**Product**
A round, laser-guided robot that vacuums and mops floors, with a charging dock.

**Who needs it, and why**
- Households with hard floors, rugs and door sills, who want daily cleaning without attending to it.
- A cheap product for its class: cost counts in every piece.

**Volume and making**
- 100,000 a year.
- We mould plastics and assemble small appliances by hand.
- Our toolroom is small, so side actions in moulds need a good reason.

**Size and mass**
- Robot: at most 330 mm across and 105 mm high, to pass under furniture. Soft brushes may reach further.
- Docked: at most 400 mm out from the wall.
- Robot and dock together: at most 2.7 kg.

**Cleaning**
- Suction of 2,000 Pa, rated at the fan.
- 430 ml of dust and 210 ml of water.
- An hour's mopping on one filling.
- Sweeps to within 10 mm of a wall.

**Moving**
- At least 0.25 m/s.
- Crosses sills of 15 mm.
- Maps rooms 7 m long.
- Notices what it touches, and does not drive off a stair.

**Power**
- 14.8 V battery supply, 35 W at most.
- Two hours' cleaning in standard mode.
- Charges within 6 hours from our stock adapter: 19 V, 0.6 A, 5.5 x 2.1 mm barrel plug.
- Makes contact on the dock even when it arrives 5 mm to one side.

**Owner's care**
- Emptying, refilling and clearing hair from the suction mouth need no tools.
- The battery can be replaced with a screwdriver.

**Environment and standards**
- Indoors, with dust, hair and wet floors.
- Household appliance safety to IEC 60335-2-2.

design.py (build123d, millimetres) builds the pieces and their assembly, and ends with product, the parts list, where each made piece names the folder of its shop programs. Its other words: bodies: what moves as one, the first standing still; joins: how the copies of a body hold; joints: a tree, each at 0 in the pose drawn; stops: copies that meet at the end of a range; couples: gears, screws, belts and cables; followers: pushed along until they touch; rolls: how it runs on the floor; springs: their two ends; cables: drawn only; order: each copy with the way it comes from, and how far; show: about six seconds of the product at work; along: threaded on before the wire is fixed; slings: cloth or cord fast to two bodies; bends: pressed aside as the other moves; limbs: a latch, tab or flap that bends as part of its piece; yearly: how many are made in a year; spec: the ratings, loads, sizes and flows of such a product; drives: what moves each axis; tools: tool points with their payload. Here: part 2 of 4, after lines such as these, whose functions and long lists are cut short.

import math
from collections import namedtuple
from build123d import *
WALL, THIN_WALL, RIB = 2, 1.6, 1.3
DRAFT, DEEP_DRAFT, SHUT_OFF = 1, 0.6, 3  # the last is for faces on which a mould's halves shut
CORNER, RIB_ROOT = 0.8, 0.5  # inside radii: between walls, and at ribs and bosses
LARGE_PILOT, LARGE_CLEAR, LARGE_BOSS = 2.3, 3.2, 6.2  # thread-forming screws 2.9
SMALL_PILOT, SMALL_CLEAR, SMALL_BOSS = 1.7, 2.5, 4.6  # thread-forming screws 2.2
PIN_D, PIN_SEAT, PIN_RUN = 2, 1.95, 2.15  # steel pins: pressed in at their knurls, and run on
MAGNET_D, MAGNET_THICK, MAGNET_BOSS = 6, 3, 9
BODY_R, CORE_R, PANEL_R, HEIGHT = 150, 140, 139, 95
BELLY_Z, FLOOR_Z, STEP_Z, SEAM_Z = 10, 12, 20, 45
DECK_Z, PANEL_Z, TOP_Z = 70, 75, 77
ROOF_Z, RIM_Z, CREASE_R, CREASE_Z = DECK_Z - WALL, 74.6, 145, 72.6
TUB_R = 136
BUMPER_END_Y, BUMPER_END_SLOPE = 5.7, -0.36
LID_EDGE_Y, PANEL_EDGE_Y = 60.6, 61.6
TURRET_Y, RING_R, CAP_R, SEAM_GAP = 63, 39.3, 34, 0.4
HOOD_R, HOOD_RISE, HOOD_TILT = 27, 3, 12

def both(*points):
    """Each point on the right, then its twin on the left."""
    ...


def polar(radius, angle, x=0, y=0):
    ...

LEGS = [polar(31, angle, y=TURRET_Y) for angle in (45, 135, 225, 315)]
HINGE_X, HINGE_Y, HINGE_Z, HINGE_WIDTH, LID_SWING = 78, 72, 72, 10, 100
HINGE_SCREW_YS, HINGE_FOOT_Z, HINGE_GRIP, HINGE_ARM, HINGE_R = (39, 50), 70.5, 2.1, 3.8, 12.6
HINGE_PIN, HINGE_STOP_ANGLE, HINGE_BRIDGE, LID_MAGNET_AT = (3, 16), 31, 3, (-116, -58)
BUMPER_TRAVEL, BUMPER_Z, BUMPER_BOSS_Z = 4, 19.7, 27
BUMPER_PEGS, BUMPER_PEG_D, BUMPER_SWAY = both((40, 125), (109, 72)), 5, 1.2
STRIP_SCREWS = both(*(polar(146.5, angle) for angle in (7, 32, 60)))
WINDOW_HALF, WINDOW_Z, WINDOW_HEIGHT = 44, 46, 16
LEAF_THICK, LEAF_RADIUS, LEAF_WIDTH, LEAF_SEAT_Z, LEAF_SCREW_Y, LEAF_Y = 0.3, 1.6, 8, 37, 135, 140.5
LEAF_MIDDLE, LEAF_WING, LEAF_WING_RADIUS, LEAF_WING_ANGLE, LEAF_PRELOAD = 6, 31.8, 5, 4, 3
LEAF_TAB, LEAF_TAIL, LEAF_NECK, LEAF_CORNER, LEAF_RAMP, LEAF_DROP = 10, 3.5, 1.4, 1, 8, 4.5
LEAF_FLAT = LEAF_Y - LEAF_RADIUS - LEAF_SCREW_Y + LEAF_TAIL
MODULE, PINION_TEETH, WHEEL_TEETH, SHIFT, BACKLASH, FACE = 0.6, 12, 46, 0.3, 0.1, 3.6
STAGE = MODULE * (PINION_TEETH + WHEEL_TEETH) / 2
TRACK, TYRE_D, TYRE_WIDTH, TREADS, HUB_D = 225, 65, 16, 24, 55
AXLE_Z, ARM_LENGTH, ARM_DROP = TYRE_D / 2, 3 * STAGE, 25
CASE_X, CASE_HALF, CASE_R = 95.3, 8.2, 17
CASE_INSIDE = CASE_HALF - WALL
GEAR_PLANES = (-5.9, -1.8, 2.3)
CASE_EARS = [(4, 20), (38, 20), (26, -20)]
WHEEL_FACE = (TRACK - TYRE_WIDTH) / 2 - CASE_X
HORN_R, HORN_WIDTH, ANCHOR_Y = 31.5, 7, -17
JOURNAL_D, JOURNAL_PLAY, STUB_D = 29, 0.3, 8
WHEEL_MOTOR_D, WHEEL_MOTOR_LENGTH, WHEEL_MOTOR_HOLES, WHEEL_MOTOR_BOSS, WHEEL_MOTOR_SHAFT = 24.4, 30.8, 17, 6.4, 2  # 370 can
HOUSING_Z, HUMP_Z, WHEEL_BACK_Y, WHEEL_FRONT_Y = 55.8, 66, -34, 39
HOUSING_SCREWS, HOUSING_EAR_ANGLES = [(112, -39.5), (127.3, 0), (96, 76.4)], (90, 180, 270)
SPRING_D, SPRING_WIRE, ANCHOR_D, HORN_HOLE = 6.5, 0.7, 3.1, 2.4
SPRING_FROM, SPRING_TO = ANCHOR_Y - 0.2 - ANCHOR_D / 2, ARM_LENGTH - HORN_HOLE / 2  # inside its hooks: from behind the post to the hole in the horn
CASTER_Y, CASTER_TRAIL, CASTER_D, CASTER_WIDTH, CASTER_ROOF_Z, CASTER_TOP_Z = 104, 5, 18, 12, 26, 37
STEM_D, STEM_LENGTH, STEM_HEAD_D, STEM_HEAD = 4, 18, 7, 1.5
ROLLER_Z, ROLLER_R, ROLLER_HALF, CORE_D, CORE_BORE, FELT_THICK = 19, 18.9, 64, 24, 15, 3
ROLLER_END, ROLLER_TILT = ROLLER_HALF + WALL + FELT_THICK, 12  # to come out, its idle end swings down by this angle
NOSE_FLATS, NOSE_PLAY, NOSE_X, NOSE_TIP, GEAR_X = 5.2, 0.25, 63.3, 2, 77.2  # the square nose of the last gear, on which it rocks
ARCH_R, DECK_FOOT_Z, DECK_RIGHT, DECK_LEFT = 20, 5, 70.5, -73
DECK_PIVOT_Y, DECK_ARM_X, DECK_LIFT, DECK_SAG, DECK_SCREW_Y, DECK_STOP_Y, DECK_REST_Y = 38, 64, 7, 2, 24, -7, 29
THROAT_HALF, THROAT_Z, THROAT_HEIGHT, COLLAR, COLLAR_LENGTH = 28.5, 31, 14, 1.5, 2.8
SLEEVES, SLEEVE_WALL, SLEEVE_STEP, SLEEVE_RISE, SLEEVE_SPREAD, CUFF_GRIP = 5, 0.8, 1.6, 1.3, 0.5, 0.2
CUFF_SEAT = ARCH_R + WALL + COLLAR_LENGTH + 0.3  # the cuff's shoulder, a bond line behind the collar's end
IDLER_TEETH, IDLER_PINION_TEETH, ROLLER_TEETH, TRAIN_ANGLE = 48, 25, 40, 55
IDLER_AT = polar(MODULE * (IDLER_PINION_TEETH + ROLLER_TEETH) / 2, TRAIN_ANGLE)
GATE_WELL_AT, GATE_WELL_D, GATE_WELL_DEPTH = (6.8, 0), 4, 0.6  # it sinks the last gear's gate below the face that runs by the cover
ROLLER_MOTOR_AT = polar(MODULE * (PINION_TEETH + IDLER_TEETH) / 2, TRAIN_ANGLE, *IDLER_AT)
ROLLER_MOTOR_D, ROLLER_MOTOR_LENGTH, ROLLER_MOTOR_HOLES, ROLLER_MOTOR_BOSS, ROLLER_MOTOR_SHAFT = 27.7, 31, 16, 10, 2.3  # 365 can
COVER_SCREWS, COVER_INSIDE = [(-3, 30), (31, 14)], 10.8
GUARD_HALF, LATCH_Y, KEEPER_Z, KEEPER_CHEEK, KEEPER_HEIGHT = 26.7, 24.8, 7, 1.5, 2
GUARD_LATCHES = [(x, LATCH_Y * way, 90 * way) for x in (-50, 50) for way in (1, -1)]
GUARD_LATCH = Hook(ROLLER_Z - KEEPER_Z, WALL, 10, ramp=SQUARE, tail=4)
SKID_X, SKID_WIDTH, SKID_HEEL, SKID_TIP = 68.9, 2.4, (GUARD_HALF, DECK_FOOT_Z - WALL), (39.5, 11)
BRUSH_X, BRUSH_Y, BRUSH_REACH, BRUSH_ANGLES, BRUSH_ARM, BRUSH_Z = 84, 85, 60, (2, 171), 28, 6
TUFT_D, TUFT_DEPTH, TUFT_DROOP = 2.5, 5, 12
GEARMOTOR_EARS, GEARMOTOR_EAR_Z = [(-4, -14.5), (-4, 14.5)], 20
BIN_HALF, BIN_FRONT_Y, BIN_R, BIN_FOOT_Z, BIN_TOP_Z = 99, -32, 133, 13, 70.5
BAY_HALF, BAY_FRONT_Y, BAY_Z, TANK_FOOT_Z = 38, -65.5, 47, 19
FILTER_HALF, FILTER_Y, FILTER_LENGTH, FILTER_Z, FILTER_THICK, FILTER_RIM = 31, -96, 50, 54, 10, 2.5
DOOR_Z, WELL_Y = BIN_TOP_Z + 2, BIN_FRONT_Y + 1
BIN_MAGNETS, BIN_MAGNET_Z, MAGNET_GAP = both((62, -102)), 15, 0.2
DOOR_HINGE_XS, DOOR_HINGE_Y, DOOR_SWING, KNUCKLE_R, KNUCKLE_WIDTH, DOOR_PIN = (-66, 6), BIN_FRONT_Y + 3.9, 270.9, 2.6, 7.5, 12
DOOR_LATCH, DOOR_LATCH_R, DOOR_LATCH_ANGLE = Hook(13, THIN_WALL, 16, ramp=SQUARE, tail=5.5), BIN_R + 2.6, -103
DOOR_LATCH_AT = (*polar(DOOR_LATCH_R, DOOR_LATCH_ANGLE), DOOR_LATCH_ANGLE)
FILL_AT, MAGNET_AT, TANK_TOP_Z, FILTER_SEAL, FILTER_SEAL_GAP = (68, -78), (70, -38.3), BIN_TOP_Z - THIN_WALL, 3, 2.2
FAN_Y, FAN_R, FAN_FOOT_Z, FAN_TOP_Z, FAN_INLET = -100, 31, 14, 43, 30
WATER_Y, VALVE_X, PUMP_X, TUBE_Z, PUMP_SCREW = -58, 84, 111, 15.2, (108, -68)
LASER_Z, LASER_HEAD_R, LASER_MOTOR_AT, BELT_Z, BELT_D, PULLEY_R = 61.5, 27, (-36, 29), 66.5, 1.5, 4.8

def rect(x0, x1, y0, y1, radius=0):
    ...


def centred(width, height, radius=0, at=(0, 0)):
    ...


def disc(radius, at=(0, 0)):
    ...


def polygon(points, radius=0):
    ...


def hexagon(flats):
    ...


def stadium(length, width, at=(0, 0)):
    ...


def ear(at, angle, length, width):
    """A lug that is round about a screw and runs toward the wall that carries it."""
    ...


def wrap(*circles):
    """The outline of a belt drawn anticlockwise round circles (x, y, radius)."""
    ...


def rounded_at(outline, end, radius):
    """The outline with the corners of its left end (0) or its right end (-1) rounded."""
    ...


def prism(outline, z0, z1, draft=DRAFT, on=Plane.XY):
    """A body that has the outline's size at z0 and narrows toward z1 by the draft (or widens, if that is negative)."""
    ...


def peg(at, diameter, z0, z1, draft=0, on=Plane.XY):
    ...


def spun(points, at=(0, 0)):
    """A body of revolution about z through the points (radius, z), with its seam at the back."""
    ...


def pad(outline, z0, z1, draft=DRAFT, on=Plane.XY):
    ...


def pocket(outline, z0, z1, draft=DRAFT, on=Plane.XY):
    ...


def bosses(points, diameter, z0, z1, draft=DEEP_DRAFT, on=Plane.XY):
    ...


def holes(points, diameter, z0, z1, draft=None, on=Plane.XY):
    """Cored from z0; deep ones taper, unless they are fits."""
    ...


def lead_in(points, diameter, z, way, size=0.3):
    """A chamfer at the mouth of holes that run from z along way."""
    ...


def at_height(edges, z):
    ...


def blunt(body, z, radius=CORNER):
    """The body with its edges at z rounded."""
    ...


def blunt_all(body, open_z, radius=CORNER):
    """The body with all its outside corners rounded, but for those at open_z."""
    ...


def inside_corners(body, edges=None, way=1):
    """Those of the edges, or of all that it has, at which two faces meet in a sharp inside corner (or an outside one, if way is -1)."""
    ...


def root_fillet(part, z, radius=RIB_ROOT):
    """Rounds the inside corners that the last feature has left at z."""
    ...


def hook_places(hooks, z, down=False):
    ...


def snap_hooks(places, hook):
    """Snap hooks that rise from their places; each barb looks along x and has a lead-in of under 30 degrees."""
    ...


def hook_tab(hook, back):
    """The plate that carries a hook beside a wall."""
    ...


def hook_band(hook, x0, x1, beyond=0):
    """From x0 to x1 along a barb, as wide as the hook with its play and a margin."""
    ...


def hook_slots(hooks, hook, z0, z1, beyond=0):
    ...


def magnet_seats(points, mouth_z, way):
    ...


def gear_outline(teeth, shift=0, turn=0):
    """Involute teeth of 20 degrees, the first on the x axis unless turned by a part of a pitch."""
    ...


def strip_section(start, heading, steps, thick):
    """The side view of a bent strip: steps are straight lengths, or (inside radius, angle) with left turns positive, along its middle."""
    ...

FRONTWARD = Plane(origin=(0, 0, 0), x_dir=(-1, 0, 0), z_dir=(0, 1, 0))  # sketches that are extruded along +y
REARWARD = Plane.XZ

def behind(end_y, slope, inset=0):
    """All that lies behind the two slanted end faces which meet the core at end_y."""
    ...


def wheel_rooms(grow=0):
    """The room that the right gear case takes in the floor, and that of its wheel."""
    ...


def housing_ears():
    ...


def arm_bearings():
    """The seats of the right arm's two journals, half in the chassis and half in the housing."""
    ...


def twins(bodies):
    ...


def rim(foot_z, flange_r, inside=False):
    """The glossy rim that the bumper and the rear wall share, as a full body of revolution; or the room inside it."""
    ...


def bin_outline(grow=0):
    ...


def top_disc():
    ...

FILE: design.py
def finger_hood(wall=0):
    """The raised finger hood at the lid's rear edge, or the room under it."""
    crest = Plane(origin=(0, -PANEL_R, TOP_Z + HOOD_RISE)).rotated((90 - HOOD_TILT, 0, 0))
    return peg((0, -HOOD_R), 2 * (HOOD_R - wall), -20, 3, on=crest) & peg((0, 0), 2 * PANEL_R + (2 if wall else -1.4), PANEL_Z, TOP_Z + 5, 2 * SHUT_OFF if wall else DRAFT)


def make_lid():
    screws = both(*((HINGE_X, y) for y in HINGE_SCREW_YS))
    with BuildPart() as part:
        add([top_disc(), finger_hood()])
        add(finger_hood(WALL), mode=Mode.SUBTRACT)
        pocket(rect(-150, 150, LID_EDGE_Y, 150) + disc(RING_R + SEAM_GAP, (0, TURRET_Y)), PANEL_Z, TOP_Z, 0)
        # underside: ribs, of which the two at the sides rest on the deck, and bosses for the hinges and the magnet
        add(twins([prism(rect(108, 108 + RIB, -72, 50), PANEL_Z, DECK_Z)]))
        add([prism(rect(-108.6, 108.6, y, y + 1.2), PANEL_Z, DECK_Z + 2, 0) for y in (-24, 12)])
        bosses(screws, SMALL_BOSS, PANEL_Z, HINGE_FOOT_Z)
        holes(screws, SMALL_PILOT, HINGE_FOOT_Z, PANEL_Z + 0.6)
        bosses([LID_MAGNET_AT], MAGNET_BOSS - 0.4, PANEL_Z, DECK_Z + MAGNET_GAP)
        magnet_seats([LID_MAGNET_AT], DECK_Z + MAGNET_GAP, 1)
        holes([LID_MAGNET_AT], MAGNET_D - 1.4, DECK_Z + MAGNET_GAP, PANEL_Z)
    return part.part


def hinge_screw_holes(depth=0):
    top = HINGE_FOOT_Z - HINGE_Z
    return [peg((HINGE_Y - y, 0), SMALL_CLEAR, top - HINGE_GRIP, top, on=FRONTWARD) + peg((HINGE_Y - y, 0), 4.6, top - HINGE_GRIP - 2.5 - depth, top - HINGE_GRIP, on=FRONTWARD) for y in HINGE_SCREW_YS]


def hinge_arm(angle, length):
    return Rot(0, 0, angle) * rect(0, length, -HINGE_ARM / 2, HINGE_ARM / 2)


def make_lid_hinge():
    """A gooseneck, about its pin. It reaches round the deck's bridge, and its arm lies against that when the lid is open.."""
    outer, foot, lead = HINGE_R + HINGE_ARM, HINGE_FOOT_Z - HINGE_Z, LID_SWING + HINGE_STOP_ANGLE - 180
    with BuildSketch() as section:
        add((disc(outer) - disc(HINGE_R)) & polygon([(-30, foot), (-2, foot), polar(4, lead), polar(30, lead), (-30, -30)]))
        add(hinge_arm(lead, 20) & disc(outer))
        add(rect(HINGE_SCREW_YS[0] - 4.5 - HINGE_Y, -14, foot - 4.2, foot))
        Circle(2.8)
    with BuildPart() as part:
        for way in (1, -1):
            pad(section.sketch, 0, way * HINGE_WIDTH / 2, DEEP_DRAFT)
        holes([(0, 0)], HINGE_PIN[0] - 0.03, -HINGE_WIDTH / 2, HINGE_WIDTH / 2, 0)
        for way in (1, -1):
            lead_in([(0, 0)], HINGE_PIN[0], way * HINGE_WIDTH / 2, -way)
        add(hinge_screw_holes(), mode=Mode.SUBTRACT)
    return part.part


def make_turret_ring():
    with BuildPart() as part:
        add(spun([(LASER_HEAD_R + 1, TOP_Z), (RING_R - 0.4, TOP_Z), (RING_R - 0.1, TOP_Z - 0.3), (RING_R, DECK_Z), (RING_R - 1.7, DECK_Z), (RING_R - 1.8, PANEL_Z), (LASER_HEAD_R + 1, PANEL_Z)], (0, TURRET_Y)))
        fillet(inside_corners(part.part), CORNER)
        bosses(LEGS, 5, PANEL_Z, DECK_Z)
        fillet(inside_corners(part.part), RIB_ROOT - 0.1)
        holes(LEGS, SMALL_CLEAR + 0.1, DECK_Z, TOP_Z)
    return part.part


def make_turret_cap():
    with BuildPart() as part:
        bosses([(0, TURRET_Y)], 2 * CAP_R, HEIGHT - 5.5, HEIGHT, DRAFT)
        fillet(part.edges().group_by(Axis.Z)[-1], 2)
        holes([(0, TURRET_Y)], 2 * (CAP_R - 1.8), HEIGHT - 5.5, HEIGHT - WALL, DRAFT)
        bosses(LEGS, 5.2, TOP_Z, HEIGHT - WALL, -DEEP_DRAFT)  # the laser looks out between four legs
        holes(LEGS, SMALL_PILOT + 0.1, TOP_Z, HEIGHT - 4)
    return part.part


# ---------------------------------------------------------------- bumper
def flange_underside(y):
    return RIM_Z - 1.4 - y * math.tan(math.radians(DEEP_DRAFT))


def bumper_room():
    """The inside of the bumper; its roof rises toward the ends, as draft, and its foot flares to lead the spring in."""
    side = polygon([(-10, BUMPER_Z), (160, BUMPER_Z), (160, flange_underside(160)), (-10, flange_underside(-10))])
    flare = peg((0, 0), 2 * (BODY_R - WALL + 0.8), BUMPER_Z, BUMPER_Z + 3.5, 15).moved(Rot(0, 0, -90))
    return (rim(BUMPER_Z, PANEL_R - 0.4, inside=True) + flare) & prism(side, -160, 160, 0, Plane.YZ)


def window_opening():
    return prism(centred(2 * WINDOW_HALF + 0.6, WINDOW_HEIGHT + 0.6, at=(0, WINDOW_Z)), BODY_R + 1, 130, -DRAFT, FRONTWARD)


def bumper_slots():
    """They centre the bumper at rest, and widen so that a glancing blow can swing it."""
    return [prism(wrap((x, y, BUMPER_PEG_D / 2), (x, y + BUMPER_TRAVEL - BUMPER_SWAY, BUMPER_PEG_D / 2 + BUMPER_SWAY)), DECK_Z, TOP_Z, 0) for x, y in BUMPER_PEGS]


def make_bumper():
    """The front half of the rim. Its flange slides under the top panels, on four pegs."""
    with BuildSketch() as opening:
        Circle(PANEL_R - 1.5)
        for x, y in BUMPER_PEGS:
            add(rect(x - 6.5, x + 6.5, y - 5, y + 30), mode=Mode.SUBTRACT)
    with BuildPart() as part:
        add(rim(BUMPER_Z, CORE_R))
        add(bumper_room(), mode=Mode.SUBTRACT)
        pocket(behind(BUMPER_END_Y, BUMPER_END_SLOPE), BUMPER_Z, TOP_Z, -DEEP_DRAFT)
        pocket(opening.sketch, DECK_Z, TOP_Z, 0)
        # slots, infrared window and the strip's bosses
        add([*bumper_slots(), window_opening()], mode=Mode.SUBTRACT)
        bosses(STRIP_SCREWS, SMALL_BOSS, BUMPER_BOSS_Z, BUMPER_Z)
        holes(STRIP_SCREWS, SMALL_PILOT, BUMPER_Z, BUMPER_BOSS_Z - 1.2)
    return part.part


def make_bumper_strip():
    """Screwed under the bumper, it reaches under the chassis' step and keeps the bumper down.."""
    with BuildPart() as part:
        add(spun([(130, BUMPER_Z), (130, BUMPER_Z - WALL), (BODY_R - 1.2, BUMPER_Z - WALL), (BODY_R, BUMPER_Z - 0.8), (BODY_R, BUMPER_Z)]))
        pocket(behind(BUMPER_END_Y, BUMPER_END_SLOPE) + disc(TUB_R + BUMPER_SWAY + 0.4, (0, BUMPER_TRAVEL - BUMPER_SWAY + 0.2)), BUMPER_Z - WALL, BUMPER_Z, 0)
        holes(STRIP_SCREWS, SMALL_CLEAR, BUMPER_Z - WALL, BUMPER_Z)
    return part.part


def bumper_face(grow=0):
    """The bumper's inner face as its window sees it: y is up and z is outward."""
    return peg((0, 0), 2 * (BODY_R - WALL + grow + STEP_Z * math.tan(math.radians(DEEP_DRAFT))), 0, HEIGHT, DEEP_DRAFT, FRONTWARD)


def make_bumper_window():
    """Tinted, so that only infrared passes."""
    frame = lambda grow: prism(centred(2 * (WINDOW_HALF + grow), WINDOW_HEIGHT + 2 * grow, at=(0, WINDOW_Z)), 130, BODY_R, 0)
    with BuildPart() as part:
        add([(bumper_face() - bumper_face(-1.2)) & frame(3), (bumper_face(1.8) - bumper_face()) & frame(0)])
        add(bumper_face() & frame(-1.8), mode=Mode.SUBTRACT)
    return part.part


def make_bumper_spring():
    """A leaf on a screwed tab."""
    top, bend = LEAF_SEAT_Z - LEAF_RADIUS - LEAF_NECK, (LEAF_WING_RADIUS, LEAF_WING_ANGLE)
    with BuildPart() as part:
        section = strip_section((LEAF_SCREW_Y - LEAF_TAIL, LEAF_SEAT_Z + LEAF_THICK / 2), 0, [LEAF_FLAT, (LEAF_RADIUS, -90), LEAF_NECK], LEAF_THICK)
        pad(section, -LEAF_TAB / 2, LEAF_TAB / 2, 0, Plane.YZ)
        add(twins([prism(strip_section((0, LEAF_Y + LEAF_THICK / 2), 0, [LEAF_MIDDLE, bend, LEAF_WING], LEAF_THICK), top - LEAF_WIDTH, top, 0)]))
        tip = part.part.bounding_box().max.X
        add(twins([prism(polygon([(tip - LEAF_RAMP, top), (tip + LEAF_RAMP, top), (tip + LEAF_RAMP, top - 2 * LEAF_DROP)]), LEAF_Y, BODY_R, 0, FRONTWARD)]), mode=Mode.SUBTRACT)
        ends = part.edges().filter_by(lambda edge: edge.length < 1).group_by(Axis.X)
        fillet(ends[0] + ends[-1], LEAF_CORNER)
        holes([(0, LEAF_SCREW_Y)], SMALL_CLEAR, LEAF_SEAT_Z, LEAF_SEAT_Z + LEAF_THICK)
    return part.part


# ---------------------------------------------------------------- wheel modules
# The gear cases lie flat: x runs from the axle to the pivot, y is up and z is outboard.
GEAR_PINS = [(2 * STAGE, 0), (STAGE, 0)]
PIVOT = (ARM_LENGTH, 0)
AXLE_D, AXLE_TIP_D, AXLE_TIP_Z, AXLE_HEAD_D, AXLE_HEAD, GEAR_SEAT_D, HUB_FLATS = 4.96, 3.96, -6.6, 9, 1.5, 4.5, 6
WEB_Z, GEAR_GATE_R = FACE - 2, 6  # the gears are cored from below, up to their webs, and the double ones are gated there
INNER_BUSH, OUTER_BUSH, DRIVE_BUSH, IDLE_BUSH = (4, 7, 5), (5, 8, 8), (8, 11, 5), (3, 6, 5)  # bore, outside, length
HUB_FROM, HUB_SEAT = CASE_INSIDE + OUTER_BUSH[2] + 0.3, WHEEL_FACE + TYRE_WIDTH - 1.6


def case_outline(inset=0):
    return stadium(ARM_LENGTH + 2 * (CASE_R - inset), 2 * (CASE_R - inset), (ARM_LENGTH / 2, 0))


def case_ears():
    return [ear((x, y), -math.copysign(90, y), 4, 5) for x, y in CASE_EARS]


def make_right_gear_case():
    """The inboard half: it carries the motor inside its pivot journal, and the gears' pins."""
    with BuildPart() as part:
        pad(case_outline(), 0, -CASE_HALF)
        add([prism(lug, 0, -WALL, 0) for lug in case_ears()])
        pad(case_outline(1.1), 0, 1)
        pocket(case_outline(WALL), 1, -CASE_INSIDE, DEEP_DRAFT)
        root_fillet(part, -CASE_INSIDE, CORNER)
        pocket(disc(GEAR_GATE_R + 2, GEAR_PINS[0]) - disc(GEAR_GATE_R - 2, GEAR_PINS[0]), -CASE_INSIDE, -CASE_INSIDE - 0.4, 30)  # it clears the first gear's gate
        bosses([PIVOT], JOURNAL_D + 3, -CASE_HALF, -CASE_HALF - 0.55, 0)
        bosses([PIVOT], JOURNAL_D, -CASE_HALF, -CASE_HALF - 4.5)
        holes([PIVOT], WHEEL_MOTOR_D + 0.4, -CASE_HALF - 4.5, -CASE_HALF)
        for at, plane in zip(GEAR_PINS, GEAR_PLANES):
            bosses([at], 5, -CASE_INSIDE, plane + WEB_Z - 0.15)
        bosses([(0, 0)], INNER_BUSH[1] + 3, -CASE_INSIDE, -2.2)
        holes([(0, 0)], INNER_BUSH[1] - 0.05, -2.2, -2.2 - INNER_BUSH[2], 0)
        lead_in([(0, 0)], INNER_BUSH[1], -2.2, -1)
        holes(GEAR_PINS, PIN_SEAT, 0, -CASE_HALF, 0)
        for at, plane in zip(GEAR_PINS, GEAR_PLANES):
            lead_in([at], PIN_SEAT, plane + WEB_Z - 0.15, -1)
        lead_in([PIVOT], WHEEL_MOTOR_D + 0.4, -CASE_HALF - 4.5, 1)
        holes([PIVOT], WHEEL_MOTOR_BOSS + 0.1, -CASE_INSIDE, -CASE_HALF)
        holes([(ARM_LENGTH, way * WHEEL_MOTOR_HOLES / 2) for way in (1, -1)], 3.3, -CASE_INSIDE, -CASE_HALF)
        holes(CASE_EARS, SMALL_CLEAR, 0, -WALL)
    return part.part


def make_right_gear_cover():
    """The outboard half, with the pivot's stub, the axle's main bush and the spring's horn."""
    with BuildPart() as part:
        pad(case_outline(), 0, CASE_HALF)
        add([prism(lug, 0, CASE_HALF - 1) for lug in case_ears()])
        pad(ear((ARM_LENGTH, HORN_R), -90, HORN_R - 10, HORN_WIDTH), 0, 3)
        pocket(case_outline(WALL), 0, CASE_INSIDE, DEEP_DRAFT)
        root_fillet(part, CASE_INSIDE, CORNER)
        pocket(case_outline(1), 0, 1.1)
        bosses([PIVOT], STUB_D + 4, CASE_HALF, CASE_HALF + 0.55, 0)
        bosses([PIVOT], STUB_D, CASE_HALF, CASE_HALF + 5)
        holes([PIVOT], STUB_D - 3.6, CASE_INSIDE, CASE_HALF + 3.4)
        for at, plane in zip(GEAR_PINS, GEAR_PLANES):
            bosses([at], 5, CASE_INSIDE, plane + 2 * FACE + 0.65)
        bosses([(0, 0)], OUTER_BUSH[1] + 3.8, CASE_HALF, CASE_INSIDE + OUTER_BUSH[2])
        holes([(0, 0)], OUTER_BUSH[1] - 0.05, CASE_INSIDE, CASE_INSIDE + OUTER_BUSH[2], 0)
        lead_in([(0, 0)], OUTER_BUSH[1], CASE_INSIDE, 1)
        holes(GEAR_PINS, PIN_D + 0.05, 0, CASE_HALF, 0)
        for at, plane in zip(GEAR_PINS, GEAR_PLANES):
            lead_in([at], PIN_D, plane + 2 * FACE + 0.65, 1)
        holes(CASE_EARS, SMALL_PILOT, 0, CASE_HALF - 1)
        holes([(ARM_LENGTH, HORN_R)], HORN_HOLE, 0, 3)
    return part.part


def make_left_gear_case():
    return mirror(make_right_gear_case(), Plane.XY)


def make_left_gear_cover():
    return mirror(make_right_gear_cover(), Plane.XY)


def motor_pinion(shaft):
    """Pressed onto the knurled shaft of a can motor."""
    with BuildPart() as part:
        pad(gear_outline(PINION_TEETH, SHIFT, 0.5), 0, FACE + 0.3, 0)
        holes([(0, 0)], shaft - 0.05, 0, FACE + 0.3, 0)
        lead_in([(0, 0)], shaft - 0.05, 0, 1)
    return part.part


def make_pinion():
    return motor_pinion(WHEEL_MOTOR_SHAFT)


def make_roller_pinion():
    return motor_pinion(ROLLER_MOTOR_SHAFT)


def gear_wheel(teeth, shift, hub_r=0):
    """A toothed rim on a web."""
    core = disc(MODULE * teeth / 2 - 2.8)
    pad(gear_outline(teeth, shift), 0, FACE, 0)
    pocket(core - disc(hub_r) if hub_r else core, 0, WEB_Z)


def make_cluster_gear():
    with BuildPart() as part:
        gear_wheel(WHEEL_TEETH, -SHIFT)
        pad(gear_outline(PINION_TEETH, SHIFT, 0.5), FACE, 2 * FACE + 0.5, 0)
        holes([(0, 0)], PIN_RUN, 0, 2 * FACE + 0.5, 0)
        lead_in([(0, 0)], PIN_RUN, WEB_Z, 1)
    return part.part


def make_axle_gear():
    with BuildPart() as part:
        gear_wheel(WHEEL_TEETH, -SHIFT, 4.8)
        holes([(0, 0)], GEAR_SEAT_D - 0.08, 0, FACE, 0)
        lead_in([(0, 0)], GEAR_SEAT_D - 0.08, FACE, -1)
    return part.part


def make_axle():
    """Cold headed, with a knurled seat for the gear and a hexagon for the wheel."""
    with BuildPart() as part:
        bosses([(0, 0)], AXLE_TIP_D, AXLE_TIP_Z, GEAR_PLANES[2], 0)
        chamfer(part.edges().group_by(Axis.Z)[0], 0.3)
        bosses([(0, 0)], GEAR_SEAT_D, GEAR_PLANES[2], GEAR_PLANES[2] + FACE, 0)
        bosses([(0, 0)], AXLE_D, GEAR_PLANES[2] + FACE, HUB_FROM, 0)
        pad(hexagon(HUB_FLATS), HUB_FROM, HUB_SEAT, 0)
        bosses([(0, 0)], AXLE_HEAD_D, HUB_SEAT, HUB_SEAT + AXLE_HEAD, 0)
    return part.part


def make_wheel_hub():
    outside = WHEEL_FACE + TYRE_WIDTH
    with BuildPart() as part:
        bosses([(0, 0)], HUB_D, outside, WHEEL_FACE)
        add([prism(Rot(0, 0, 60 * k + 30) * centred(2, 2.4, at=(HUB_D / 2, 0)), outside, WHEEL_FACE, DEEP_DRAFT) for k in range(6)])  # keys for the tyre
        holes([(0, 0)], HUB_D - 4, WHEEL_FACE, outside - WALL, DRAFT)
        add([prism(Rot(0, 0, 60 * k) * rect(5, HUB_D / 2 - 1, -0.6, 0.6), outside - WALL, HUB_FROM + 2, DEEP_DRAFT) for k in range(6)])
        bosses([(0, 0)], 13, outside - WALL, HUB_SEAT - WALL)
        bosses([(0, 0)], 10.6, outside - WALL, HUB_FROM)
        holes([(0, 0)], AXLE_HEAD_D + 0.4, outside, HUB_SEAT)
        pocket(hexagon(HUB_FLATS - 0.05), HUB_FROM, HUB_SEAT, 0)
        holes([(0, 0)], 7.6, HUB_SEAT, HUB_SEAT - WALL, 6)
    return part.part


def make_tyre():
    with BuildPart() as part:
        bosses([(0, 0)], TYRE_D, WHEEL_FACE + TYRE_WIDTH, WHEEL_FACE, 0)
        add([prism(Rot(0, 0, 360 * (k + 0.5) / TREADS) * centred(4, 3.2, 0.6, (TYRE_D / 2, 0)), WHEEL_FACE, WHEEL_FACE + TYRE_WIDTH, 0) for k in range(TREADS)], mode=Mode.SUBTRACT)
        holes([(0, 0)], HUB_D - 2, WHEEL_FACE, WHEEL_FACE + TYRE_WIDTH, 0)
        add(make_wheel_hub(), mode=Mode.SUBTRACT)
    return part.part


def make_right_wheel_housing():
    """It closes the arm's bearings, anchors its spring, and stops it at both ends."""
    def body(grow):
        case, wheel = wheel_rooms(grow)
        top, inset = HUMP_Z + 0.8 * grow, lambda z: (z - AXLE_Z) * math.tan(math.radians(DEEP_DRAFT)) - grow
        arch = polygon([(WHEEL_BACK_Y + inset(z), z) for z in (top, 0)] + [(WHEEL_FRONT_Y - inset(z), z) for z in (0, top)], 24 + grow)
        span = wheel.bounding_box()
        hump = prism(arch, 90, 130, 0, Plane.YZ) & prism(rect(span.min.X, span.max.X, -50, 50), AXLE_Z, DECK_Z, DEEP_DRAFT)
        box = prism(case, AXLE_Z, HOUSING_Z + 0.8 * grow, DEEP_DRAFT)
        return blunt_all(hump.solid(), AXLE_Z, CORNER + 0.8 * grow) + blunt_all(box, AXLE_Z, CORNER + 0.8 * grow)

    roof, drop = HOUSING_Z + THIN_WALL, math.radians(ARM_DROP)
    slot_end = ARM_LENGTH - (roof - AXLE_Z) * math.tan(drop) - HORN_WIDTH / 2 / math.cos(drop)
    with BuildPart() as part:
        add(body(WALL))
        fillet(inside_corners(part.part), CORNER)
        add([prism(lug, AXLE_Z, AXLE_Z + WALL, 0) for lug in housing_ears()])
        add([body(0), *arm_bearings()], mode=Mode.SUBTRACT)
        pocket(rect(CASE_X - 0.7, CASE_X + 3.7, slot_end, ARM_LENGTH + HORN_WIDTH / 2 + 1), HOUSING_Z, roof, 0)
        pad(rect(CASE_X - CASE_HALF - 1.5, CASE_X + CASE_HALF - 1.5, 20.2, 21.8), HOUSING_Z, AXLE_Z + CASE_R)
        web = rect(CASE_X - 4, CASE_X + CASE_HALF - 1.8, ANCHOR_Y - 1.8, ANCHOR_Y - 0.2) + rect(CASE_X - 4, CASE_X - 2.5, ANCHOR_Y - 1.8, 22)  # it braces the spring's post
        pad(centred(4, 4.8, 0.6, (CASE_X + 1.5, ANCHOR_Y - 0.9)) + web, HOUSING_Z, AXLE_Z + HORN_R - 1)
        root_fillet(part, roof)
        bosses([(CASE_X + 1.5, ANCHOR_Y - 0.2)], ANCHOR_D, roof, ROOF_Z - 0.5)
        holes(HOUSING_SCREWS, LARGE_CLEAR, AXLE_Z, AXLE_Z + WALL)
    return part.part


def make_left_wheel_housing():
    return mirror(make_right_wheel_housing(), Plane.YZ)


def tube(bore, outside, length):
    with BuildPart() as part:
        bosses([(0, 0)], outside, 0, length, 0)
        holes([(0, 0)], bore, 0, length, 0)
    return part.part


def bush(bore, outside, length):
    with BuildPart() as part:
        add(tube(bore, outside, length))
        chamfer(part.edges().filter_by(GeomType.CIRCLE), 0.25)
    return part.part


def make_wheel_spring():
    """With its initial tension it pulls with 9.1 N, which is 5.5 N at the tyre: less than the wheel's load, so that the arm stays on its stop."""
    return tube(SPRING_D - 2 * SPRING_WIRE, SPRING_D, SPRING_TO - SPRING_FROM)


def pin(diameter, length):
    """A ground pin; its knurl isn't drawn."""
    with BuildPart() as part:
        bosses([(0, 0)], diameter, 0, length, 0)
        chamfer(part.edges().filter_by(GeomType.CIRCLE), diameter / 10)
    return part.part


def motor_can(diameter, length, hole_pitch, boss, shaft, thread, tail):
    """The can, with its face on z = 0, two tapped holes, and an end cap or encoder of the length tail."""
    with BuildPart() as part:
        bosses([(0, 0)], diameter, 0, -length, 0)
        chamfer(part.edges().filter_by(GeomType.CIRCLE), 0.6)
        bosses([(0, 0)], boss, 0, 1.7, 0)
        bosses([(0, 0)], diameter - 3, -length, -length - 1.6, 0)
        bosses([(0, 0)], 12, -length, -length - tail, 0)
        holes([(0, way * hole_pitch / 2) for way in (1, -1)], thread, 0, -4.5, 0)
        holes([(0, 0)], shaft + 0.06, 1.7, -28.1, 0)
        holes([(0, 0)], 12.6, -5.9, -22.1, 0)
    return part.part


def motor_rotor(shaft):
    with BuildPart() as part:
        bosses([(0, 0)], shaft, -28, 6.4, 0)
        chamfer(part.edges().group_by(Axis.Z)[-1], 0.3)
        bosses([(0, 0)], 12, -22, -6, 0)  # armature
    return part.part


def caster_axle_hole(beyond=0):
    return peg((-CASTER_TRAIL, CASTER_D / 2), PIN_SEAT, -10, 10 + beyond, on=Plane.YZ)


def make_caster_fork():
    top = CASTER_ROOF_Z - 2
    with BuildPart() as part:
        add(blunt(peg((0, 0), 33, 14, top, DRAFT), top, CORNER + THIN_WALL))
        cheek = wrap((-CASTER_TRAIL, CASTER_D / 2, 3.6), (1, 5.5, 2.5), (11.6, 11, 1), (12, top - 2, 1), (-8.6, top - 2, 1))  # its front is a skid, for sills
        cheeks = twins([prism(cheek + rect(-15, 15, 14, top - 1), CASTER_WIDTH / 2 + 0.3, 10, 0, Plane.YZ) & prism(centred(3, 40, at=(CASTER_WIDTH / 2 + 1.8, 0)), top, 0, DEEP_DRAFT)])
        add([body & peg((0, 0), 32, 0, top - 3) for body in cheeks])
        add([blunt_all(room, 14) for room in (peg((0, 0), 29.8, 14, top - 1.8, DRAFT) - cheeks).solids()], mode=Mode.SUBTRACT)
        bosses([(0, 0)], 8, top, CASTER_ROOF_Z - 0.1)
        root_fillet(part, top, CORNER)
        bosses([(0, 0)], 8, top - 1.8, CASTER_D + 0.8)
        root_fillet(part, top - 1.8, CORNER)
        holes([(0, 0)], STEM_D - 0.05, CASTER_ROOF_Z, CASTER_D + 0.8, 0)
        lead_in([(0, 0)], STEM_D, CASTER_ROOF_Z - 0.1, -1)
        add(caster_axle_hole(), mode=Mode.SUBTRACT)
    return part.part


def make_caster_wheel():
    radius, half = CASTER_D / 2, CASTER_WIDTH / 2
    with BuildPart() as part:
        with BuildSketch(Plane.XZ):
            with BuildLine():
                ThreePointArc((radius - 1.6, -half), (radius, 0), (radius - 1.6, half))
                Polyline((radius - 1.6, half), (PIN_RUN / 2, half), (PIN_RUN / 2, -half), (radius - 1.6, -half))
            make_face()
        revolve(axis=Axis.Z)
        for way in (1, -1):
            pocket(disc(6) - disc(2.8), way * half, way, 2)
    return part.part


def make_caster_stem():
    with BuildPart() as part:
        bosses([(0, 0)], STEM_D, 0, -STEM_LENGTH, 0)
        chamfer(part.edges().group_by(Axis.Z)[0], 0.3)
        bosses([(0, 0)], STEM_HEAD_D, 0, STEM_HEAD, 0)
    return part.part


# ---------------------------------------------------------------- roller deck
def deck_section(grow):
    """The hood over the roller, seen from the side: square at the back for the throat."""
    radius, lean = ARCH_R + grow, 0.15 - 0.15 * grow
    with BuildSketch() as sketch:
        with BuildLine():
            Polyline((0, ROLLER_Z + radius), (0.25 - radius, ROLLER_Z + radius), (-radius, ROLLER_Z), (-radius - lean, DECK_FOOT_Z), (radius + lean, DECK_FOOT_Z), (radius, ROLLER_Z))
            CenterArc((0, ROLLER_Z), radius, 0, 90)
        make_face()
    return sketch.sketch


def throat(grow=0, rise=0, spread=0):
    return centred(2 * (THROAT_HALF + grow + spread), THROAT_HEIGHT + 2 * grow + rise, 2 + grow, (0, THROAT_Z + rise / 2))


def sleeve(number, grow=0):
    """The bore of one of the bellows' nested sleeves; they leave most room on top, where the deck rises."""
    return throat(COLLAR - CUFF_GRIP + number * SLEEVE_STEP + grow, number * SLEEVE_RISE, number * SLEEVE_SPREAD)


def guard_latches():
    return hook_places(GUARD_LATCHES, ROLLER_Z, down=True)


def cap_outline(grow=0):
    return ear((0, 0), -90, ROLLER_Z - DECK_FOOT_Z, 12 + 2 * grow)


def cap_slot():
    side = (disc(6.2, (0, ROLLER_Z)) & rect(-7, 7, ROLLER_Z, 40)) + polygon([(-6.2, ROLLER_Z), (-6.4, DECK_FOOT_Z), (6.4, DECK_FOOT_Z), (6.2, ROLLER_Z)])
    return prism(side, DECK_LEFT - 4, DECK_LEFT + 2, 0, Plane.YZ)

def deck_pilots():
    return [peg((way * DECK_SCREW_Y, ROLLER_Z), SMALL_PILOT, DECK_RIGHT, DECK_RIGHT - 6, DEEP_DRAFT, Plane.YZ) for way in (1, -1)]


def make_roller_deck():
    outer = ARCH_R + WALL
    with BuildPart() as part:
        pad(deck_section(WALL), DECK_LEFT - WALL, DECK_RIGHT, 0, Plane.YZ)
        for far_z in (DECK_FOOT_Z, ROLLER_Z + outer):
            pocket(rect(DECK_LEFT - 9, DECK_LEFT - WALL, -40, 40), ROLLER_Z, far_z, -DEEP_DRAFT)
        add([hook_tab(GUARD_LATCH, outer - 1 - LATCH_Y).moved(place) for place in guard_latches()])
        snap_hooks(guard_latches(), GUARD_LATCH)  # two fingers press a pair of tips in with 3 N each, and the guard swings off the other pair
        add([prism(ear((way * DECK_SCREW_Y, ROLLER_Z), 90 + way * 90, 3.5, SMALL_BOSS), DECK_RIGHT - 7.5, DECK_RIGHT, 0, Plane.YZ) for way in (1, -1)])
        arm = prism(ear((DECK_PIVOT_Y, ROLLER_Z), 180, DECK_PIVOT_Y - ARCH_R, 6), DECK_ARM_X - 2, DECK_ARM_X + 2, 0, Plane.YZ)
        arm &= prism(centred(3, 90, at=(DECK_ARM_X, 0)), ROLLER_Z, ROLLER_Z + 4) + prism(centred(3, 90, at=(DECK_ARM_X, 0)), ROLLER_Z, ROLLER_Z - 4)
        add(twins([arm, peg((DECK_PIVOT_Y, ROLLER_Z), 4, DECK_ARM_X - 6.5, DECK_ARM_X, on=Plane.YZ)]))
        pad(throat(COLLAR), outer - 1, outer + COLLAR_LENGTH, 0, REARWARD)
        room = prism(deck_section(0), DECK_LEFT - 1, DECK_RIGHT + WALL, 0, Plane.YZ) & prism(rect(DECK_LEFT - 0.3, 90, -40, 40), DECK_FOOT_Z, 45, DEEP_DRAFT)
        add(blunt_all(room.solid(), DECK_FOOT_Z), mode=Mode.SUBTRACT)
        pocket(throat(), outer + COLLAR_LENGTH, ARCH_R - 1, DRAFT, REARWARD)
        add([cap_slot(), *deck_pilots()], mode=Mode.SUBTRACT)
    return part.part


def make_pivot_clamp():
    with BuildPart() as part:
        pad(ear((0, 0), 0, 9.5, 8), 0, 3.4)
        holes([(0, 0)], SMALL_CLEAR, 0, THIN_WALL)
        holes([(0, 0)], 4.6, 3.4, THIN_WALL)
    return part.part


def make_bellows():
    """Soft rubber, 25 Shore A, folded four times: 0.9 N a millimetre at the roller, which the deck's own weight overcomes. Its cuff and shoulder are bonded all round the deck's collar, and its lip lies on the bin."""
    cuff, fold, flange, last = ARCH_R + WALL + 0.5, ARCH_R + WALL + 1.2, -WELL_Y, SLEEVES - 1
    with BuildPart() as part:
        pad(sleeve(last, SLEEVE_WALL), fold, flange, 0)
        pad(sleeve(last, 2.4), flange, flange + 2, -45)
        pocket(sleeve(last, 2), flange + SLEEVE_WALL, flange + 2, -45)
        pocket(sleeve(last), fold + SLEEVE_WALL, flange + SLEEVE_WALL, 0)
        for number in range(last - 1, -1, -1):
            pad(sleeve(number, SLEEVE_WALL), fold if number else cuff, flange - 0.4, 0)
            if number % 2:
                pocket(sleeve(number), fold, flange - 0.4 - SLEEVE_WALL, 0)
            else:
                pocket(sleeve(number), fold + SLEEVE_WALL if number else cuff, flange, 0)
        pad(sleeve(0, SLEEVE_WALL) - throat(), CUFF_SEAT, CUFF_SEAT + SLEEVE_WALL, 0)
    return part.part


def make_duct_frame():
    """Bonded across the well's notch, it keeps the bellows open under suction."""
    outline = sleeve(SLEEVES - 1, SLEEVE_WALL + 3) & rect(-60, 60, FLOOR_Z + 1.5, DECK_Z)  # its foot clears the guard as the deck rises
    return flat(outline - sleeve(SLEEVES - 1, SLEEVE_WALL + 0.08), THIN_WALL)


# The roller's drive lies flat too: x is forward, y is up, z is outboard from the deck's end.
def roller_motor_holes():
    return [polar(ROLLER_MOTOR_HOLES / 2, TRAIN_ANGLE + way * 90, *ROLLER_MOTOR_AT) for way in (1, -1)]


def cover_outline(inset=0):
    idler = (*IDLER_AT, 17.2 - inset)
    return wrap((0, 0, 15 - inset), idler, (*ROLLER_MOTOR_AT, 13.3 - inset), idler)


def make_motor_plate():
    with BuildPart() as part:
        pad(wrap((-DECK_SCREW_Y, 0, 3), (-19, -11, 3), (20, -11, 3), (*COVER_SCREWS[1], 3), (*ROLLER_MOTOR_AT, 14.3), (*COVER_SCREWS[0], 3), (-19.5, 19.5, 3)), 0, WALL, 0)
        bosses([(0, 0)], 14, 0, -2.8, 0)
        bosses([IDLER_AT], 5, WALL, WALL + 0.25, 0)
        holes([(0, 0)], DRIVE_BUSH[1] - 0.05, -2.8, WALL, 0)
        holes([IDLER_AT], PIN_SEAT, 0, 3)
        lead_in([(0, 0)], DRIVE_BUSH[1], WALL, -1)
        holes([ROLLER_MOTOR_AT], ROLLER_MOTOR_BOSS + 0.1, 0, WALL)
        holes(roller_motor_holes(), 2.8, 0, WALL)
        holes(COVER_SCREWS + both((DECK_SCREW_Y, 0)), SMALL_CLEAR, 0, WALL)
    return part.part


def make_drive_cover():
    outside = COVER_INSIDE + 1.8
    with BuildPart() as part:
        add(blunt(prism(cover_outline(), WALL, outside), outside, CORNER + THIN_WALL))
        add([prism(ear(at, math.degrees(math.atan2(IDLER_AT[1] - at[1], IDLER_AT[0] - at[0])), 4, 4.8), WALL, outside - 3) for at in COVER_SCREWS])
        pocket(cover_outline(THIN_WALL), WALL, COVER_INSIDE, DEEP_DRAFT)
        root_fillet(part, COVER_INSIDE, CORNER)
        bosses([IDLER_AT], 5, COVER_INSIDE, COVER_INSIDE - 0.25, 0)
        bosses([(0, 0)], 7, COVER_INSIDE, COVER_INSIDE - 0.25, 0)
        holes([IDLER_AT], PIN_D + 0.05, COVER_INSIDE - 1, outside)
        holes(COVER_SCREWS, SMALL_PILOT, WALL, outside - 3)
    return part.part


def make_idler_gear():
    with BuildPart() as part:
        gear_wheel(IDLER_TEETH, -SHIFT, 3)
        pad(gear_outline(IDLER_PINION_TEETH), FACE, 8, 0)
        pocket(disc(5.2) - disc(2.8), 8, FACE, DRAFT)
        holes([(0, 0)], PIN_RUN, 0, 8, 0)
        lead_in([(0, 0)], PIN_RUN, 0, 1)
    return part.part


def make_roller_gear():
    """Its hub runs in the plate's bush with 0.15 of play, and ends in a square nose whose tip tapers, so that the roller can rock off it."""
    crest = NOSE_X - GEAR_X
    with BuildPart() as part:
        gear_wheel(ROLLER_TEETH, 0, 4.4)
        bosses([(0, 0)], 8.8, 0, -4.35)
        bosses([(0, 0)], DRIVE_BUSH[0] - 0.15, -4.35, -9.4, 0)
        pad(centred(NOSE_FLATS, NOSE_FLATS), -9.4, crest, DEEP_DRAFT)
        pad(centred(NOSE_FLATS - 0.1, NOSE_FLATS - 0.1), crest, crest - NOSE_TIP, ROLLER_TILT + 1)
        holes([(0, 0)], 4, FACE, -7.5)
        holes([(0, 0)], 2.2, -7.5, crest)
        holes([GATE_WELL_AT], GATE_WELL_D, FACE, FACE - GATE_WELL_DEPTH, 30)
    return part.part


def dovetail(play=0):
    return polygon([(CORE_D / 2 - 2.5 + play, -1.7 + play), (CORE_D / 2, -1 + play), (CORE_D / 2, 1 - play), (CORE_D / 2 - 2.5 + play, 1.7 - play)])


def core_section():
    with BuildSketch() as sketch:
        Circle(CORE_D / 2)
        add([Rot(0, 0, 30) * hexagon(CORE_BORE)] + [Rot(0, 0, 60 * k) * dovetail() for k in range(6)], mode=Mode.SUBTRACT)
    return sketch.sketch


def blade_section():
    return dovetail(0.05) + polygon([(CORE_D / 2, -0.95), (ROLLER_R, -0.4), (ROLLER_R, 0.4), (CORE_D / 2, 0.95)])


def lengthwise(section, half):
    with BuildPart() as part:
        extrude(section, half, both=True)
    return part.part


def make_roller_core():
    return lengthwise(core_section(), ROLLER_HALF)


def make_roller_blade():
    return lengthwise(blade_section(), ROLLER_HALF)


def make_bristle_strip():
    return lengthwise(dovetail(0.05) + polygon([(CORE_D / 2, -0.9), (ROLLER_R - 0.1, -1.6), (ROLLER_R - 0.1, 1.6), (CORE_D / 2, 0.9)]), ROLLER_HALF)


def roller_plug():
    bosses([(0, 0)], CORE_D + 2, 0, WALL, 0)
    pad(Rot(0, 0, 30) * hexagon(CORE_BORE - 0.1), 0, -6, 0)
    holes([(0, 0)], CORE_BORE - 2.8, -6, 0)


def make_drive_plug():
    """Its square socket flares, and lets the roller tilt on the gear's nose."""
    socket, crest = centred(NOSE_FLATS + NOSE_PLAY, NOSE_FLATS + NOSE_PLAY), NOSE_X - ROLLER_HALF
    with BuildPart() as part:
        roller_plug()
        bosses([(0, 0)], 10, 0, crest - NOSE_TIP - 1.8)
        pocket(socket, crest, crest - NOSE_TIP - 0.2, 0)
        pocket(socket, crest, WALL, -ROLLER_TILT - 1)
    return part.part


def make_idle_plug():
    with BuildPart() as part:
        roller_plug()
        bosses([(0, 0)], 6.6, 0, -6)
        holes([(0, 0)], IDLE_BUSH[0] - 0.05, WALL, -6, 0)
        lead_in([(0, 0)], IDLE_BUSH[0], WALL, -1)
    return part.part


def felt_outline():
    return disc(CORE_D / 2 - 1) - disc(7.1)


def flat(outline, thickness):
    with BuildPart() as part:
        extrude(outline, thickness)
    return part.part


def make_felt_washer():
    return flat(felt_outline(), FELT_THICK)


def make_roller_cap():
    """It carries the idle bush, drops into the deck's end and stands on the guard. Only two ribs below the axis reach the end wall, so it swings out freely."""
    with BuildPart() as part:
        bosses([(0, 0)], CORE_D + 2, 0, -WALL, 0)
        pad(cap_outline(), -WALL, -7)
        add(twins([prism(rect(7.5, 9, -8.5, 0), -WALL, DECK_LEFT + ROLLER_END + 0.3, 0)]))
        pocket(rect(-4, 4, -12, -5), -7, -3)
        holes([(0, 0)], IDLE_BUSH[1] - 0.05, 0, -IDLE_BUSH[2] - 0.2, 0)
        lead_in([(0, 0)], IDLE_BUSH[1], 0, -1)
    return part.part


def skids():
    """Two skids lift the deck over a sill, with their tips tucked into the belly."""
    (y, z), root = SKID_TIP, ARCH_R + WALL + 0.5
    side = [SKID_HEEL, SKID_TIP, (y, z + 1), (y - 6, z + 1), (root, DECK_FOOT_Z + 2), (root, DECK_FOOT_Z - WALL)]
    return twins([prism(polygon(side), SKID_X - SKID_WIDTH / 2, SKID_X + SKID_WIDTH / 2, 0, Plane.YZ) & prism(centred(SKID_WIDTH, 100, at=(SKID_X, 0)), 0, z + 1, DEEP_DRAFT)])


def keeper_rooms():
    """Under the guard's four keepers, where a finger reaches the latches' tips."""
    return [prism(hook_band(GUARD_LATCH, ARCH_R + WALL - LATCH_Y, GUARD_HALF + 1 - LATCH_Y), KEEPER_Z, DECK_FOOT_Z - WALL, -SHUT_OFF).moved(place) for place in hook_places(GUARD_LATCHES, 0)]


def make_roller_guard():
    """It hangs by four keepers on the deck's latches; their cheeks lie against the deck's walls and locate it."""
    top, inside = KEEPER_Z + KEEPER_HEIGHT, ARCH_R + WALL + 0.15 - LATCH_Y
    with BuildPart() as part:
        pad(rect(DECK_LEFT - 4.5, DECK_RIGHT + 1.8, -GUARD_HALF, GUARD_HALF, 2), DECK_FOOT_Z, DECK_FOOT_Z - WALL, 0)
        pocket(centred(2 * ROLLER_HALF + 4, 29, 2), DECK_FOOT_Z, DECK_FOOT_Z - WALL, 0)
        add(skids())
        add([prism(hook_band(GUARD_LATCH, inside, GUARD_HALF - LATCH_Y, KEEPER_CHEEK), DECK_FOOT_Z, top, DEEP_DRAFT).moved(place) for place in hook_places(GUARD_LATCHES, 0)])
        add([*keeper_rooms(), *hook_slots(GUARD_LATCHES, GUARD_LATCH._replace(thick=2), KEEPER_Z, top)], mode=Mode.SUBTRACT)
    return part.part


def scraper_section():
    return polygon([(-21, 3), (-21, 2), (-16.6, 2), (-14.6, 0.2), (-13.9, 0.2), (-15.2, 3)])


def make_scraper():
    return lengthwise(scraper_section(), ROLLER_HALF)


# ---------------------------------------------------------------- side brushes
def make_brush_hub():
    """A square socket for the gearmotor's peg, and three keys for the soft arms.."""
    with BuildPart() as part:
        bosses([(0, 0)], 9.4, BRUSH_Z, 9.6)
        bosses([(0, 0)], 9.4, BRUSH_Z, 2.5)
        add([prism(Rot(0, 0, 120 * k + 60) * rect(4, 6.6, -0.9, 0.9), BRUSH_Z - 1, BRUSH_Z + 1, 0) for k in range(3)])
        pocket(centred(4.2, 4.2), 9.6, 5.5, DEEP_DRAFT)
        holes([(0, 0)], 4.6, 2.5, 4.2)
        holes([(0, 0)], 2.3, 4.2, 5.5)
    return part.part


def tuft_seat(number=0):
    """Each tuft's hole droops, so that the bristles press on the floor."""
    mouth = Plane(origin=(BRUSH_ARM, 0, BRUSH_Z - 0.5), x_dir=(0, 1, 0), z_dir=(math.cos(math.radians(TUFT_DROOP)), 0, -math.sin(math.radians(TUFT_DROOP))))
    return Plane(Rot(0, 0, 120 * number) * mouth.location)


def brush_arms(drilled):
    with BuildPart() as part:
        bosses([(0, 0)], 18, BRUSH_Z - 2.8, BRUSH_Z + 2.8, 0)
        add([peg((0, BRUSH_Z), 5.3, 7, BRUSH_ARM, on=Plane.YZ.rotated((0, 0, 120 * k))) for k in range(3)])
        holes([(0, 0)], 9, 0, 10, 0)
        add([make_brush_hub(), *(peg((0, 0), TUFT_D, -TUFT_DEPTH, 1, on=tuft_seat(k)) for k in range(3) if drilled)], mode=Mode.SUBTRACT)
    return part.part


def make_brush_arms():
    """Three soft arms, each drilled for a tuft.."""
    return brush_arms(True)


def make_tuft():
    """As the floor bends it."""
    with BuildPart() as part:
        with BuildSketch(tuft_seat().offset(0.4)):
            Circle(TUFT_D / 2 - 0.03)
        with BuildSketch(Plane.YZ.offset(BRUSH_REACH)), Locations((0, 0.82)):
            Ellipse(1.9, 0.8)
        loft()
        bosses([(0, 0)], TUFT_D - 0.06, -TUFT_DEPTH, 0.4, 0, tuft_seat())
    return part.part


def make_gearmotor():
    """A flat gearbox with an upright 310 can."""
    with BuildPart() as part:
        pad(wrap((0, 0, 10), (-22, 0, 13)), FLOOR_Z, 26, 0)
        bosses([(-22, 0)], 24.4, 26, 44.5, 0)
        bosses([(-22, 0)], 8, 44.5, 46, 0)
        bosses([(0, 0)], 11.6, FLOOR_Z, BELLY_Z, 0)
        add([prism(ear((x, y), -math.copysign(90, y), 5, 5.4), GEARMOTOR_EAR_Z, GEARMOTOR_EAR_Z + WALL, 0) for x, y in GEARMOTOR_EARS])
        holes(GEARMOTOR_EARS, SMALL_CLEAR, GEARMOTOR_EAR_Z, GEARMOTOR_EAR_Z + WALL)
        holes([(0, 0)], 6.1, BELLY_Z, 24.1, 0)
        holes([(0, 0)], 16.4, 14.9, 18.1, 0)
    return part.part


def make_gearmotor_output():
    with BuildPart() as part:
        bosses([(0, 0)], 6, 9.7, 24, 0)
        bosses([(0, 0)], 16, 15, 18, 0)
        pad(centred(4, 4), 5.5, 9.7, 0)
        holes([(0, 0)], 2, 5.5, 11, 0)
    return part.part


# ---------------------------------------------------------------- bin, tank, fan and mop
def fan_bay(grow=0):
    return prism(rect(-BAY_HALF - grow, BAY_HALF + grow, -150, BAY_FRONT_Y + grow, 3 + grow), BIN_FOOT_Z, BAY_Z + grow, DEEP_DRAFT)


def dust_outline(grow=0, radius=0):
    """radius: of its two corners at the partition, as for the tank."""
    return rounded_at(bin_outline(grow) & rect(-150, BAY_HALF + THIN_WALL + grow, -150, 0), -1, radius)


def tank_outline(grow=0, radius=0):
    return rounded_at(bin_outline(grow) & rect(BAY_HALF - grow, 150, -150, 0), 0, radius)


def bin_inlet(beyond=0):
    return prism(throat(-0.5), -BIN_FRONT_Y + 3, -BIN_FRONT_Y - 1 - beyond, -DRAFT, REARWARD)


def filter_outline(grow=0, radius=0, y=0):
    return centred(2 * (FILTER_HALF + grow), FILTER_LENGTH + 2 * grow, radius, (0, y))


def door_latch(z, down=False):
    return hook_places([DOOR_LATCH_AT], z, down)[0]


def door_pin_holes(diameter, beyond=0):
    """Each is cored from its own side."""
    return [peg((DOOR_HINGE_Y, BIN_TOP_Z), diameter, x - way * DOOR_PIN / 2, x + way * (DOOR_PIN / 2 + beyond), on=Plane.YZ) for x, way in zip(DOOR_HINGE_XS, (-1, 1))]


def keeper_room():
    """Above the keeper of the door's latch, where the wall has a flat."""
    return prism(hook_band(DOOR_LATCH, BIN_R - 0.9 - DOOR_LATCH_R, 1.7, KEEPER_CHEEK + 0.1), DOOR_Z - DOOR_LATCH.reach, BIN_TOP_Z, -SHUT_OFF).moved(door_latch(0))


def tank_cover_room():
    return prism(tank_outline() & rect(BAY_HALF, 150, -150, 0), TANK_TOP_Z, BIN_TOP_Z, 0)


def make_bin():
    """430 ml of dust on the left and over the fan, 210 ml of water on the right."""
    catch_z, wall = DOOR_Z - DOOR_LATCH.reach, BIN_R - DOOR_LATCH_R
    with BuildPart() as part:
        pad(bin_outline(), BIN_TOP_Z, BIN_FOOT_Z, DEEP_DRAFT)
        # two forks for the door's hinges, and the keeper of its latch, whose inner face leans as the barb's arc does
        cheek = disc(KNUCKLE_R, (DOOR_HINGE_Y, BIN_TOP_Z)) + polygon([(BIN_FRONT_Y - 1, BIN_TOP_Z), (DOOR_HINGE_Y, BIN_TOP_Z), polar(KNUCKLE_R, -78, DOOR_HINGE_Y, BIN_TOP_Z), (BIN_FRONT_Y - 1, BIN_TOP_Z - 3.7)])
        add([prism(cheek, x + way * (KNUCKLE_WIDTH / 2 + 0.25), x + way * DOOR_PIN / 2, 0, Plane.YZ) for x in DOOR_HINGE_XS for way in (1, -1)])
        add(door_pin_holes(PIN_SEAT), mode=Mode.SUBTRACT)
        keeper = prism(hook_band(DOOR_LATCH, wall - 1, 1.6, KEEPER_CHEEK), catch_z, catch_z + 3, 0) - prism(hook_band(DOOR_LATCH, wall - 2, 0.1), catch_z, catch_z + 3, -7)
        add([keeper.moved(door_latch(0)), keeper_room() & prism(hook_band(DOOR_LATCH, wall - 2, wall + 0.15, 2 * KEEPER_CHEEK), catch_z, BIN_TOP_Z, DEEP_DRAFT).moved(door_latch(0))])
        add(blunt(fan_bay(), BAY_Z), mode=Mode.SUBTRACT)
        pocket(rect(BAY_HALF + 1.4, 110, -150, 0) + rect(BAY_HALF - 2, 110, -150, BAY_FRONT_Y - 6), BIN_FOOT_Z, TANK_FOOT_Z)
        dust = prism(dust_outline(-THIN_WALL, 1.5), BIN_TOP_Z, BIN_FOOT_Z + THIN_WALL, DEEP_DRAFT) - fan_bay(THIN_WALL)
        water = prism(tank_outline(-THIN_WALL, 1.5), BIN_TOP_Z, TANK_FOOT_Z + THIN_WALL, DEEP_DRAFT)
        add([blunt_all(room.solid(), BIN_TOP_Z) for room in (dust, water)], mode=Mode.SUBTRACT)
        add(tank_cover_room(), mode=Mode.SUBTRACT)
        # filter frame, with four ribs for the filter to stand on and the outlet to the fan
        frame_z = FILTER_Z + 6
        pad(filter_outline(FILTER_SEAL_GAP + 1.6, 3, FILTER_Y), BAY_Z + THIN_WALL, frame_z, DEEP_DRAFT)
        pocket(filter_outline(FILTER_SEAL_GAP, 1.5, FILTER_Y), frame_z, BAY_Z + THIN_WALL, DEEP_DRAFT)
        fillet(inside_corners(part.part, at_height(part.edges(), BAY_Z + THIN_WALL)), RIB_ROOT)
        pocket(filter_outline(FILTER_SEAL_GAP + 0.5, 2, FILTER_Y), frame_z, frame_z - 1, 30)
        add(twins([prism(centred(5, RIB + 0.2, at=(FILTER_HALF, FILTER_Y + y)), BAY_Z + THIN_WALL, FILTER_Z, DEEP_DRAFT) for y in (-12, 12)]))
        holes([(0, FAN_Y)], FAN_INLET, BAY_Z, BAY_Z + THIN_WALL)
        holes([(VALVE_X, WATER_Y)], 7, TANK_FOOT_Z, TANK_FOOT_Z + THIN_WALL)
        add(bin_inlet(), mode=Mode.SUBTRACT)
        # magnets, open below: one in a foot under the tank, one in a dome over the chassis' boss
        bosses(BIN_MAGNETS[:1], MAGNET_BOSS, TANK_FOOT_Z, BIN_MAGNET_Z)
        root_fillet(part, TANK_FOOT_Z)
        bosses(BIN_MAGNETS[1:], MAGNET_BOSS + 3.6, BIN_FOOT_Z + THIN_WALL, BIN_MAGNET_Z + THIN_WALL)
        root_fillet(part, BIN_FOOT_Z + THIN_WALL)
        bosses(BIN_MAGNETS[1:], MAGNET_BOSS, BIN_MAGNET_Z + THIN_WALL, BIN_MAGNET_Z + MAGNET_THICK + THIN_WALL)
        holes(BIN_MAGNETS[1:], MAGNET_BOSS + 1, BIN_FOOT_Z, BIN_MAGNET_Z)
        magnet_seats(BIN_MAGNETS, BIN_MAGNET_Z, 1)
    return part.part


def make_tank_cover():
    """It lies on the full width of all four walls, flush with the bin's rim. The bead that melts in the weld isn't drawn."""
    with BuildPart() as part:
        add(tank_cover_room())
        pad(tank_outline(-THIN_WALL - 0.1, 1.5) - tank_outline(-2.9), TANK_TOP_Z, TANK_TOP_Z - 2, DEEP_DRAFT)
        bosses([MAGNET_AT], MAGNET_BOSS, TANK_TOP_Z, BIN_TOP_Z - 4.2, 0)
        magnet_seats([MAGNET_AT], BIN_TOP_Z, -1)
        holes([FILL_AT], 14, BIN_TOP_Z, TANK_TOP_Z)
    return part.part
